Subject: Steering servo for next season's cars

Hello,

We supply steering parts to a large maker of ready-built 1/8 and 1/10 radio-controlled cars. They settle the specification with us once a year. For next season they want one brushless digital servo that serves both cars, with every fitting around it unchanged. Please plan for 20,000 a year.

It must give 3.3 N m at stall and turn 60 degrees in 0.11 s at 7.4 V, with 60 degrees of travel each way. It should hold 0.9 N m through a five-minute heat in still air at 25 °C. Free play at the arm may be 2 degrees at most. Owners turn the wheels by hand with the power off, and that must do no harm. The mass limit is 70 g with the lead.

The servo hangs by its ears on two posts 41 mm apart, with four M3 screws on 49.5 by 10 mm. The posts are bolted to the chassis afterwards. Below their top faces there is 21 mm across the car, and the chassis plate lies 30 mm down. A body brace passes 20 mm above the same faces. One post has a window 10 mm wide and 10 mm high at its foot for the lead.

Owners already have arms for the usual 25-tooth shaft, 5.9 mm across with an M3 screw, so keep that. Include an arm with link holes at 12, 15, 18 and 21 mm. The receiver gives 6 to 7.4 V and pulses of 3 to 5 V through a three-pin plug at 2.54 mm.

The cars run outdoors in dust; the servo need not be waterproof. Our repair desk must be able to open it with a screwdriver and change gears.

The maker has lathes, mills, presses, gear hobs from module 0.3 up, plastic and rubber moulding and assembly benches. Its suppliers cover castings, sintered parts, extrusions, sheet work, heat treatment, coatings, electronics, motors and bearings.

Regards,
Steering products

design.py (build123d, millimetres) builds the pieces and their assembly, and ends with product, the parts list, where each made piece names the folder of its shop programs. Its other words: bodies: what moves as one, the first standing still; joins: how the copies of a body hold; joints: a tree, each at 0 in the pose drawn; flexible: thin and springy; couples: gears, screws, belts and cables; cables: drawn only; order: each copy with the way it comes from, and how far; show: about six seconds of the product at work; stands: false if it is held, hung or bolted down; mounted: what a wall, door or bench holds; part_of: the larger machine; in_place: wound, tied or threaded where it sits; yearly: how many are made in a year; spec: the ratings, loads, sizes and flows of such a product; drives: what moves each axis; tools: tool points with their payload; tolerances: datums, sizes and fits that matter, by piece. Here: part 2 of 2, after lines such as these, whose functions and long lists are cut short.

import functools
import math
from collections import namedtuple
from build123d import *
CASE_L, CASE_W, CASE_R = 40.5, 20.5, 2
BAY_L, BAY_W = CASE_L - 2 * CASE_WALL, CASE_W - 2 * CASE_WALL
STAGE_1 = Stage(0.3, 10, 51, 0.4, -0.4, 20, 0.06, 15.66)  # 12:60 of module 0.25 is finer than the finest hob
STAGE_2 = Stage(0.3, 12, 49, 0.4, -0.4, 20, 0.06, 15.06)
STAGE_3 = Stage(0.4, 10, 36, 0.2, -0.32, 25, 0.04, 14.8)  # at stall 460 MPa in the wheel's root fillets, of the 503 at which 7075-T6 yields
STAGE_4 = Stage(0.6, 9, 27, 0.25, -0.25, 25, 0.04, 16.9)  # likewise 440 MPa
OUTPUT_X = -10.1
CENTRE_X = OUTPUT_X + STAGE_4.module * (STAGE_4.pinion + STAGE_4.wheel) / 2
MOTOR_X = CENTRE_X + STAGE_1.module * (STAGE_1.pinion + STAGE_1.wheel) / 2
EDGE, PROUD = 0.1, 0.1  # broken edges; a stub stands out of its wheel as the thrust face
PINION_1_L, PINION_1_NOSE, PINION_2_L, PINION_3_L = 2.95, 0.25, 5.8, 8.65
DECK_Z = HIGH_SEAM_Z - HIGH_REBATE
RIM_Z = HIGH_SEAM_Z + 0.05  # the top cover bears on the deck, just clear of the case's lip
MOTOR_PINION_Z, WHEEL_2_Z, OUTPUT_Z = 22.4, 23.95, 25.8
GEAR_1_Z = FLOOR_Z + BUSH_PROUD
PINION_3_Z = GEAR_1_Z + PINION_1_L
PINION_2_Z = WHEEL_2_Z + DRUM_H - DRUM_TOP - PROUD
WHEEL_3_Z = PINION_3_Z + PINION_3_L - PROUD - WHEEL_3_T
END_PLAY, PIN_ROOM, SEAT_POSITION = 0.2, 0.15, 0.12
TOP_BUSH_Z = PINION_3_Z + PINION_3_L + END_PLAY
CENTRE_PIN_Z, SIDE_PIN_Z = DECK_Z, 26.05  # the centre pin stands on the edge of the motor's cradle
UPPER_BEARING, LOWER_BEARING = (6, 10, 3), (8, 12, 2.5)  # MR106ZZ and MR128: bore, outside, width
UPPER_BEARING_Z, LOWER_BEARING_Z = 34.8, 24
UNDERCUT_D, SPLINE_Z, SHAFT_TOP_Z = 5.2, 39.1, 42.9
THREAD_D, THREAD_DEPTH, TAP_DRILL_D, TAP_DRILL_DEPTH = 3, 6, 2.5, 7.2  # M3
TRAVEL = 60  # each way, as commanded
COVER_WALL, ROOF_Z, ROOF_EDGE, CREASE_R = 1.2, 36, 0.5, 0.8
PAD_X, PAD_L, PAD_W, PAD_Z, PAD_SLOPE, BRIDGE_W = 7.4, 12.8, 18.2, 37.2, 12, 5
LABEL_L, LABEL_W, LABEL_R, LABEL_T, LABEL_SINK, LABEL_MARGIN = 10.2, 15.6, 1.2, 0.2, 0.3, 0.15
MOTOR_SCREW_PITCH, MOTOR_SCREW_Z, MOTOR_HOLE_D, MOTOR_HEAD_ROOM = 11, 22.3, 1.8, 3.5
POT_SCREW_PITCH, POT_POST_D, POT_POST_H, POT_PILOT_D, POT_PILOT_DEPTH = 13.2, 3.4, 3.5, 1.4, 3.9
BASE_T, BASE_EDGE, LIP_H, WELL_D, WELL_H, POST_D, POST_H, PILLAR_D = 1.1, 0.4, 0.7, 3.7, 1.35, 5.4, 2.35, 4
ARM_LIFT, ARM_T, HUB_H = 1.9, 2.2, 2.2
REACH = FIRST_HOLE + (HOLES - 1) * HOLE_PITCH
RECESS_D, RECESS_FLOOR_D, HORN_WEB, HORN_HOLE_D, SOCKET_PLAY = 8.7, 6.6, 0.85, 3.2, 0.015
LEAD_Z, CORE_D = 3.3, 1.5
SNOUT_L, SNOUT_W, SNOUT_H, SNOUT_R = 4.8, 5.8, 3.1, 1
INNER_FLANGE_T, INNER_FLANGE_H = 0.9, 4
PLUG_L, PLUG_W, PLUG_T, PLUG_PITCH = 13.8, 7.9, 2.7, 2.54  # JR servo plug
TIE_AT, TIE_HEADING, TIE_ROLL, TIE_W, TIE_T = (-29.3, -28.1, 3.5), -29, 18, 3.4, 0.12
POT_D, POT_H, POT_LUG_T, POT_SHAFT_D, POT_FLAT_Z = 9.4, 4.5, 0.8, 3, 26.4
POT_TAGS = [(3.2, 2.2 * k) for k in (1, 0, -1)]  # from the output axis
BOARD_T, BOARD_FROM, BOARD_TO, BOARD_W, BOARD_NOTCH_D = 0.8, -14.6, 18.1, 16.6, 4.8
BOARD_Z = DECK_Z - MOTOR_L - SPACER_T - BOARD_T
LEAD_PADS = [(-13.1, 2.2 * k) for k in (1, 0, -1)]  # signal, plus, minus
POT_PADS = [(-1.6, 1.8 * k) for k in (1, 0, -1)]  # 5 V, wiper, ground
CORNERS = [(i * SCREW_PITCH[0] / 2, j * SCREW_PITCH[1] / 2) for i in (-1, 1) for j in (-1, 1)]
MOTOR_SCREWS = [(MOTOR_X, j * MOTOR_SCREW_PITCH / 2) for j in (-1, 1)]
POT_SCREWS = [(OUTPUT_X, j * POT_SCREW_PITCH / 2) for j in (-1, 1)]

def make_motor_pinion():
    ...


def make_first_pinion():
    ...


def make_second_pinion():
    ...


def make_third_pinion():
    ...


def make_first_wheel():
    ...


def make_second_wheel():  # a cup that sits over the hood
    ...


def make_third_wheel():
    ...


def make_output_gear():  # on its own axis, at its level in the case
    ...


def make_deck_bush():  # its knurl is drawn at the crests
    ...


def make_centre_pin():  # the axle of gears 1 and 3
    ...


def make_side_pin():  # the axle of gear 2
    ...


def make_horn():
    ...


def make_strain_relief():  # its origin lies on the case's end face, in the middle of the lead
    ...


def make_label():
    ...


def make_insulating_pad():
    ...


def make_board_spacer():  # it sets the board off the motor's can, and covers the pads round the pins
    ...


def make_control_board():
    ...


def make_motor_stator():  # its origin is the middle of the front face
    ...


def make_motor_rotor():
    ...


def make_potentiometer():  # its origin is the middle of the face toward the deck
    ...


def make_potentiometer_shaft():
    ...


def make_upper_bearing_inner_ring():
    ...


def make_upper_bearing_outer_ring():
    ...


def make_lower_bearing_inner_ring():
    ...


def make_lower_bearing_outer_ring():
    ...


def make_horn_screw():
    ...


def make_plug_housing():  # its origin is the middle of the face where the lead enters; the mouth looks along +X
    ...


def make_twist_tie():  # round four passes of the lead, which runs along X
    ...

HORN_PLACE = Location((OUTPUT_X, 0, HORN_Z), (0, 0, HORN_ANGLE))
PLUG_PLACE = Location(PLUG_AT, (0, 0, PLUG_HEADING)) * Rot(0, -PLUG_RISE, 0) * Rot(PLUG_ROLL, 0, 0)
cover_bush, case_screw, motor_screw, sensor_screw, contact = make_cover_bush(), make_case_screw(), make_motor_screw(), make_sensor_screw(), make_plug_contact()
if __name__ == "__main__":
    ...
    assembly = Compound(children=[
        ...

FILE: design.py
        Location((CENTRE_X, 0, GEAR_1_Z), (180, 0, 0)) * make_deck_bush(),  # Deck bush-1
        *[Location((x, 0, TOP_BUSH_Z)) * cover_bush for x in (CENTRE_X, MOTOR_X)],  # Cover bush
        Location((CENTRE_X, 0, CENTRE_PIN_Z)) * make_centre_pin(),  # Centre pin-1
        Location((MOTOR_X, 0, SIDE_PIN_Z)) * make_side_pin(),  # Side pin-1
        Location((MOTOR_X, 0, DECK_Z)) * make_motor_stator(),  # Motor stator-1
        Location((MOTOR_X, 0, DECK_Z)) * make_motor_rotor(),  # Motor rotor-1
        Location((MOTOR_X, 0, MOTOR_PINION_Z)) * make_motor_pinion(),  # Motor pinion-1
        Location((CENTRE_X, 0, GEAR_1_Z + PROUD)) * make_first_wheel(),  # First wheel-1
        Location((CENTRE_X, 0, GEAR_1_Z)) * make_first_pinion(),  # First pinion-1
        Location((MOTOR_X, 0, WHEEL_2_Z), (0, 0, 180)) * make_second_wheel(),  # Second wheel-1
        Location((MOTOR_X, 0, PINION_2_Z)) * make_second_pinion(),  # Second pinion-1
        Location((CENTRE_X, 0, WHEEL_3_Z), (0, 0, 180)) * make_third_wheel(),  # Third wheel-1
        Location((CENTRE_X, 0, PINION_3_Z + PINION_3_L), (0, 180, 0)) * make_third_pinion(),  # Third pinion-1
        Location((OUTPUT_X, 0, 0)) * make_output_gear(),  # Output gear-1
        Location((OUTPUT_X, 0, UPPER_BEARING_Z)) * make_upper_bearing_inner_ring(),  # Upper bearing inner ring-1
        Location((OUTPUT_X, 0, UPPER_BEARING_Z)) * make_upper_bearing_outer_ring(),  # Upper bearing outer ring-1
        Location((OUTPUT_X, 0, LOWER_BEARING_Z)) * make_lower_bearing_inner_ring(),  # Lower bearing inner ring-1
        Location((OUTPUT_X, 0, LOWER_BEARING_Z)) * make_lower_bearing_outer_ring(),  # Lower bearing outer ring-1
        Location((OUTPUT_X, 0, DECK_Z)) * make_potentiometer(),  # Potentiometer-1
        Location((OUTPUT_X, 0, DECK_Z)) * make_potentiometer_shaft(),  # Potentiometer shaft-1
        Location((MOTOR_X, 0, BOARD_Z + BOARD_T)) * make_board_spacer(),  # Board spacer-1
        Location((0, 0, BOARD_Z)) * make_control_board(),  # Control board-1
        Location((0, 0, BASE_T)) * make_insulating_pad(),  # Insulating pad-1
        Location((-CASE_L / 2, 0, LEAD_Z)) * make_strain_relief(),  # Strain relief-1
        Location((PAD_X, 0, PAD_Z - LABEL_SINK)) * make_label(),  # Label-1
        HORN_PLACE * make_horn(),  # Horn-1
        Location((OUTPUT_X, 0, SHAFT_TOP_Z + HORN_WEB), (0, 0, -30)) * make_horn_screw(),  # Horn screw-1
        *[Location((x, y, WELL_H), (180, 0, 0)) * case_screw for x, y in CORNERS],  # Case screw
        *[Location((x, y, MOTOR_SCREW_Z)) * motor_screw for x, y in MOTOR_SCREWS],  # Motor screw, thread lock
        *[Location((x, y, DECK_Z - POT_POST_H - POT_LUG_T), (180, 0, 0)) * sensor_screw for x, y in POT_SCREWS],  # Sensor screw
        PLUG_PLACE * make_plug_housing(),  # Plug housing-1
        *[PLUG_PLACE * Location((0, k * PLUG_PITCH, 0)) * contact for k in (-1, 0, 1)],  # Plug contact
        Location(TIE_AT, (0, 0, TIE_HEADING)) * Rot(TIE_ROLL, 0, 0) * make_twist_tie(),  # Twist tie-1
    ])

# The flat lead, from the strain relief through two turns to the plug: x, y, z of its middle core, and how far it leans to its left
LEAD_WAY = [(-29.3, -0.1, 3, -75), (-34.5, -1, 2.4, -60), (-39.8, -2.8, 2, -50), (-45.1, -5.9, 2.1, -36), (-47.9, -10.8, 2.3, -18), (-48.2, -17, 2.3, -6),
            (-44.2, -22.8, 2.6, -18), (-37.6, -26.6, 2.6, -18), (-30.5, -29.9, 2.8, -18), (-23.8, -34.4, 2.6, -18), (-16.3, -39.3, 2.4, -18), (-9.6, -42, 2.7, -18),
            (-4.1, -41, 3.9, -9), (-2.6, -37.7, 5, 12), (-5.6, -34.2, 5.5, 18), (-12.1, -31.9, 5.2, 18), (-21, -29.2, 4.5, 18), (-28.4, -26.2, 4.2, 18),
            (-33.2, -22.9, 4.4, 18), (-35.8, -18.7, 5.2, 15), (-38.8, -11.2, 6.8, 15), (-42.2, -7.3, 7.4, 18), (-46.2, -7.8, 6.6, 9), (-47.7, -10.8, 5.5, -9),
            (-46.4, -15, 4.5, -18), (-40.9, -19.5, 4.1, -18), (-35.4, -23.8, 3.8, -18), (-29.1, -27.4, 3.7, -18), (-22.1, -30.6, 4, -18), (-13, -33.4, 4.6, -18),
            (-6.4, -35.6, 5, -18), (-4.6, -38.7, 4.4, -6), (-7.5, -40.7, 3.4, 15), (-13.7, -38.9, 2.9, 18), (-21.6, -33.9, 3.1, 18), (-27.6, -29.9, 3.3, 18),
            (-31.7, -27.7, 3.3, 18)]


def headings(points):
    return [(points[min(i + 1, len(points) - 1)] - p).normalized() + (p - points[max(i - 1, 0)]).normalized() if 0 < i < len(points) - 1
            else (points[1] - p if i == 0 else p - points[-2]) for i, p in enumerate(points)]


def lead_core(k):
    """The way of one core from its pad to its contact: k is 1 for signal, 0 for plus and -1 for minus."""
    middle, coil = [Vector(row[:3]) for row in LEAD_WAY], []
    for point, way, row in zip(middle, headings(middle), LEAD_WAY):
        left, lean = Vector(0, 0, 1).cross(way).normalized(), math.radians(row[3])
        coil.append(point + (way.normalized().cross(left) * math.cos(lean) + left * math.sin(lean)) * (k * CORE_D))
    (x, y), on_board = LEAD_PADS[1 - k], BOARD_Z + BOARD_T + CORE_D / 2 + EDGE  # the bare end turns down into the pad's hole
    inside = [Vector(x, y, on_board), Vector(BOARD_FROM, y - k * 2 * EDGE, on_board - EDGE), Vector(-BAY_L / 2 + INNER_FLANGE_T, k * CORE_D, LEAD_Z),
              Vector(-CASE_L / 2 - SNOUT_L, k * CORE_D, LEAD_Z)]
    points = inside + coil + [(PLUG_PLACE * Location((x, k * PLUG_PITCH, 0))).position for x in (-0.5, 1.5)]
    ways = headings(points)
    ways[2:4], ways[-2] = [Vector(-1, 0, 0)] * 2, ways[-1]
    return [["case", list(p), list(way.normalized())] for p, way in zip(points, ways)]


# The sensor wires' service loop, 35 long, as x and z: with it the board is wired beside the case, and the deck lifts off
SENSOR_LOOP = [(-9.6, 12.5), (-14.4, 12.4), (-17.2, 9.6), (-14.4, 6.8), (-9.6, 6.6), (-4.8, 6.6)]


def sensor_wire(k):
    """A loose wire from a tag of the potentiometer, round the loop and past the capacitor to its pad: k is 0 for 5 V, 1 for the wiper and 2 for ground."""
    tag, lane = POT_TAGS[k], POT_TAGS[0][1] - 1.2 * k
    points = [Vector(OUTPUT_X + tag[0], tag[1], DECK_Z - POT_H - 1.6), *(Vector(x, lane, z) for x, z in SENSOR_LOOP), Vector(*POT_PADS[k], BOARD_Z + BOARD_T)]
    ways = [Vector(0, 0, -1), *headings(points[1:-1]), Vector(0, 0, -1)]
    return [["case", list(p), list(way.normalized())] for p, way in zip(points, ways)]


def moulded(folder):
    return {"folder": folder, "material": "PA6-GF30", "finish": "#2b2c31 plastic"}


def screw_thread(d, pitch, length):
    return [{"male": True, "d": d, "pitch": pitch, "from": [0, 0, 0], "to": [0, 0, -length]}]


def hinge(name, x, z, **more):
    return {"name": name, "type": "hinge", "on": "case", "moves": name, "at": [x, 0, z], "axis": [0, 0, 1], **more}


def mesh(follows, drive, stage, pinion_copy, wheel_copy):
    return {"follows": follows, "drive": drive, "ratio": -stage.wheel / stage.pinion, "between": [pinion_copy, wheel_copy]}


def put(*copies, way=(0, 0, 1), travel=25):
    return {"put": list(copies), "from": list(way), "travel": travel}


BELOW = (0, 0, -1)
MOTOR = "brushless motor 17 x 17.5, three-phase with Hall sensors, knurled shaft 1.5, 7.4 V 9 W, 20500 rpm, 21 mN m at 6.5 A stall"
POT = "servo potentiometer 5k linear, 220 deg, shaft 3 with a flatted, slit end, two lugs"
UPPER, LOWER = "ball bearing MR106ZZ 6 x 10 x 3", "ball bearing MR128 8 x 12 x 2.5"
PLUG = "JR servo plug, 3-way socket, 2.54 pitch, gold-plated contacts"

product = {
    "name": "Standard-size brushless digital RC servo",
    "yearly": 20000,
    "pieces": {
        "Middle case": {"folder": "middle_case", "material": "aluminium 6063-T6", "finish": "#6f68d2 anodised aluminium"},
        "Top cover": moulded("top_cover"),
        "Bottom cover": moulded("bottom_cover"),
        "Gear deck": moulded("gear_deck"),
        "Horn": moulded("horn"),
        **{f"{n} bush": {"folder": f"{n.lower()}_bush", "material": "brass C360", "finish": "brass"} for n in ("Deck", "Cover")},
        **{f"{n} pin": {"folder": f"{n.lower()}_pin", "material": "bearing steel 100Cr6", "finish": "ground steel"} for n in ("Centre", "Side")},
        "Motor pinion": {"folder": "motor_pinion", "material": "brass C360", "finish": "brass"},
        **{f"{n} wheel": {"folder": f"{n.lower()}_wheel", "material": "aluminium 7075-T6", "finish": "#6a6a66 hard anodised aluminium"} for n in ("First", "Second", "Third")},
        "First pinion": {"folder": "first_pinion", "material": "phosphor bronze", "finish": "bronze"},  # it runs fast on the hardened centre pin
        **{f"{n} pinion": {"folder": f"{n.lower()}_pinion", "material": "alloy steel 42CrMo4", "finish": "steel"} for n in ("Second", "Third")},
        "Output gear": {"folder": "output_gear", "material": "aluminium 7075-T6", "finish": "#6a6a66 hard anodised aluminium"},
        "Control board": {"folder": "control_board", "material": "FR4", "finish": "red plastic"},
        "Board spacer": {"folder": "board_spacer", "material": "PET", "finish": "white plastic"},
        "Insulating pad": {"folder": "insulating_pad", "material": "foam", "finish": "dark grey foam"},
        "Strain relief": {"folder": "strain_relief", "material": "rubber NBR", "finish": "black rubber"},
        "Label": {"folder": "label", "material": "PET", "finish": "#f0504e plastic"},  # printed with the hot-surface warning
        "Motor stator": {"bought": MOTOR, "material": "steel", "finish": "zinc steel", "grams": 14.5,
                         "threads": [{"male": False, "d": 1.6, "pitch": 0.35, "from": [0, y, 0], "to": [0, y, -2.6]} for _, y in MOTOR_SCREWS]},
        "Motor rotor": {"bought": MOTOR, "material": "steel", "finish": "steel", "grams": 4.3},
        "Potentiometer": {"bought": POT, "material": "PBT-GF30", "finish": "black plastic", "grams": 0.8},
        "Potentiometer shaft": {"bought": POT, "material": "acetal (POM)", "finish": "black plastic", "grams": 0.2},
        "Upper bearing inner ring": {"bought": UPPER, "material": "bearing steel 100Cr6", "finish": "steel", "grams": 0.2},
        "Upper bearing outer ring": {"bought": UPPER, "material": "bearing steel 100Cr6", "finish": "steel", "grams": 0.5},
        "Lower bearing inner ring": {"bought": LOWER, "material": "bearing steel 100Cr6", "finish": "steel", "grams": 0.2},
        "Lower bearing outer ring": {"bought": LOWER, "material": "bearing steel 100Cr6", "finish": "steel", "grams": 0.5},
        "Case screw": {"bought": "thread-forming pan head screw M2 x 30, cross recess", "material": "steel", "finish": "blackened steel", "grams": 0.65, "threads": screw_thread(2, -0.4, 30)},
        "Motor screw, thread lock": {"bought": "ISO7045 M1.6x3"},
        "Sensor screw": {"bought": "thread-forming pan head screw 1.6 x 4, cross recess", "material": "steel", "finish": "zinc steel", "grams": 0.1, "threads": screw_thread(1.6, -0.6, 4)},
        "Horn screw": {"bought": "pan head screw M3 x 6, small head, cross recess, locking patch", "material": "steel", "finish": "blackened steel", "grams": 0.5, "threads": screw_thread(THREAD_D, 0.5, 6)},
        "Plug housing": {"bought": PLUG, "material": "PA6", "finish": "#1c1c30 plastic", "grams": 0.2},
        "Plug contact": {"bought": PLUG, "material": "phosphor bronze", "finish": "gold", "grams": 0.07},
        "Twist tie": {"bought": "twist tie, gold foil on wire", "material": "PET", "finish": "gold", "grams": 0.05, "flexible": True},
    },
    "bodies": {
        "case": ["Middle case-1"],
        "output": ["Output gear-1", "Horn-1", "Horn screw-1", "Upper bearing inner ring-1", "Lower bearing outer ring-1", "Potentiometer shaft-1"],
        "third gear": ["Third wheel-1", "Third pinion-1"],
        "second gear": ["Second wheel-1", "Second pinion-1"],
        "first gear": ["First wheel-1", "First pinion-1"],
        "rotor": ["Motor rotor-1", "Motor pinion-1"],
    },
    "joins": [
        ["Deck bush-1", "Gear deck-1", "press"], ["Cover bush-1", "Top cover-1", "press"], ["Cover bush-2", "Top cover-1", "press"],
        ["Side pin-1", "Gear deck-1", "press"],
        ["Motor pinion-1", "Motor rotor-1", "press"], ["First pinion-1", "First wheel-1", "press"], ["Second pinion-1", "Second wheel-1", "press"],
        ["Third pinion-1", "Third wheel-1", "press"],
        ["Upper bearing outer ring-1", "Top cover-1", "press"], ["Lower bearing outer ring-1", "Output gear-1", "press"],
        ["Control board-1", "Motor stator-1", "solder"], ["Insulating pad-1", "Bottom cover-1", "glue"], ["Label-1", "Top cover-1", "glue"],
    ],
    "joints": [
        hinge("output", OUTPUT_X, UPPER_BEARING_Z, range=[-TRAVEL, TRAVEL]),  # as commanded; by hand it turns on to the stops at 90 degrees
        hinge("third gear", CENTRE_X, WHEEL_3_Z),
        hinge("second gear", MOTOR_X, PINION_2_Z),
        hinge("first gear", CENTRE_X, GEAR_1_Z),
        hinge("rotor", MOTOR_X, DECK_Z),
    ],
    "couples": [
        mesh("third gear", "output", STAGE_4, "Third pinion-1", "Output gear-1"),
        mesh("second gear", "third gear", STAGE_3, "Second pinion-1", "Third wheel-1"),
        mesh("first gear", "second gear", STAGE_2, "First pinion-1", "Second wheel-1"),
        mesh("rotor", "first gear", STAGE_1, "Motor pinion-1", "First wheel-1"),
    ],
    # 21 mN m x 225 x 0.7 = 3.3 N m at stall (greased, at a friction of 0.1, the train passes 0.75); 20500 rpm / 225 = 545 deg/s.
    # The rated torque heats the windings by 4 W and a stall by 45 W, which the controller allows for 2 s.
    "drives": [{"joint": "output", "by": ["Motor stator-1", "Motor rotor-1"], "rated": 0.9, "peak": 3.3, "speed": 545, "brake": False}],
    # The load is no weight but a link's level pull at the outer hole: 43 N at the rated torque, 157 N at stall
    "tools": [{"on": "Horn-1", "at": list((HORN_PLACE * Location((REACH, 0, ARM_LIFT + ARM_T))).position), "payload_kg": 4.4}],
    # Supply: 6 to 7.4 V from the receiver on the red and brown cores; 1.9 A at the rated torque, 7 A at most. It feeds the bridge through a shunt.
    # Protection: the controller reads the shunt and holds the current to 7 A, in a reversal too. It falls back to 1.9 A after 2 s of stall, or when
    # the thermistor beside the motor reads 80 C, and below that current as far as it takes to keep the reading under 95 C.
    # It commands no more than the travel, and stops the drive if the wiper's signal is lost.
    # 5 V, 30 mA: from the board's regulator, for the controller, the shunt's amplifier, the Hall sensors and the potentiometer.
    # Command: pulses of 3 to 5 V on the orange core, through a series resistor to a small switch, which gives the controller 5 V pulses, inverted.
    # Motor: three pins, soldered into the board, on three half bridges of 12 A switches. Its Hall sensors: five pins, to three inputs with pull-ups.
    # Potentiometer: red (5 V), white (wiper, filtered, to an analogue input) and black wires. There is no brake, and no stop button.
    "cables": [
        *[{"d": CORE_D, "finish": finish, "through": lead_core(k)} for k, finish in ((1, "#ff9142 plastic"), (0, "#ee2438 plastic"), (-1, "#52303a plastic"))],
        *[{"d": 0.8, "finish": f"{colour} plastic", "through": sensor_wire(k)} for k, colour in enumerate(("red", "white", "black"))],
    ],
    "order": [
        {"group": "motor", "steps": [{"put": ["Motor stator-1", "Motor rotor-1"]}, put("Motor pinion-1")]},
        {"group": "first gear", "steps": [{"put": ["First wheel-1"]}, put("First pinion-1")]},
        {"group": "deck", "steps": [
            {"put": ["Gear deck-1"]}, put("Deck bush-1", "Side pin-1"),
            put("Potentiometer-1", "Potentiometer shaft-1", way=BELOW), put("Sensor screw-1", "Sensor screw-2", way=BELOW),
            put("@motor", way=BELOW), put("Motor screw, thread lock-1", "Motor screw, thread lock-2")]},
        {"group": "second gear", "steps": [{"put": ["Second wheel-1"]}, put("Second pinion-1")]},
        {"group": "third gear", "steps": [{"put": ["Third pinion-1"]}, put("Third wheel-1")]},
        {"group": "output", "steps": [{"put": ["Output gear-1"]}, put("Lower bearing inner ring-1", "Lower bearing outer ring-1", way=BELOW)]},
        {"group": "top", "steps": [
            {"put": ["Top cover-1"]}, put("Cover bush-1", "Cover bush-2", way=BELOW), put("Upper bearing inner ring-1", "Upper bearing outer ring-1", way=BELOW)]},
        {"group": "bottom", "steps": [{"put": ["Bottom cover-1"]}, put("Insulating pad-1")]},
        {"put": ["Middle case-1"]},
        put("@deck"),
        put("Board spacer-1", way=BELOW),
        put("Control board-1", way=BELOW),  # with the sensor wires soldered to it first; it is pushed home on the spacer
        put("Strain relief-1", way=BELOW),
        {"put": ["@first gear"], "path": [[0, 0, 1.5], [0, -5.4, 0], [0, 0, 20]]},  # each gear goes on with its bore and teeth greased; the grease is not drawn
        put("Centre pin-1"),
        put("@second gear"),
        put("@output"),  # with the potentiometer at neutral and the stop lug at mid-travel
        put("@third gear"),
        put("@top"),
        put("@bottom", way=BELOW),
        put(*[f"Case screw-{k}" for k in (1, 2, 3, 4)], way=BELOW, travel=35),
        put("Label-1"),
        put("Horn-1"),
        put("Horn screw-1"),
        # The plug comes crimped to the lead, which is drawn through the strain relief and soldered before the board goes in
        put("Plug housing-1", "Plug contact-1", "Plug contact-2", "Plug contact-3"),
        {"put": ["Twist tie-1"], "in_place": "tied"},  # packing: it comes off before use
    ],
    "show": [{"move": {"output": TRAVEL}, "seconds": 1.2}, {"move": {"output": -TRAVEL}, "seconds": 2}, {"move": {"output": TRAVEL / 2}, "seconds": 1.2},
             {"move": {"output": -TRAVEL / 2}, "seconds": 0.8}, {"move": {"output": 0}, "seconds": 0.8}],
    # Each mesh has one gear on the centre pin, so its seat is the datum, and the mouldings hold the other seats to 0.06 each way from it.
    # With the play of gears and bearings, the meshes run from 0.06 too close to 0.1 too far.
    "tolerances": {
        "Gear deck": {"general": "ISO 2768-mK", "datums": [[CENTRE_X, CASE_W / 4, DECK_Z], [CENTRE_X, 0, CENTRE_PIN_Z + 0.4]],
                      "features": [{"at": [x, 0, z], "position": SEAT_POSITION}
                                   for x, z in ((OUTPUT_X - LOWER_BEARING[0] / 2, LOWER_BEARING_Z + 1), (MOTOR_X, PINION_2_Z - 1), (MOTOR_X, DECK_Z + 0.4))]},
        "Top cover": {"general": "ISO 2768-mK", "datums": [[CENTRE_X, (CASE_W - COVER_WALL) / 2, RIM_Z], [CENTRE_X, 0, TOP_BUSH_Z + 1]],
                      "features": [{"at": [x, 0, TOP_BUSH_Z + 1], "position": SEAT_POSITION} for x in (OUTPUT_X, MOTOR_X)]},
    },
    "part_of": "radio-controlled model",
    "stands": False,
    "mounted": ["Top cover-1"],  # by its ears
    "spec": {"grams": 60, "volts": 7.4, "watts": 14, "loads": [{"joint": "output", "newton_metres": 3.3}]},
}
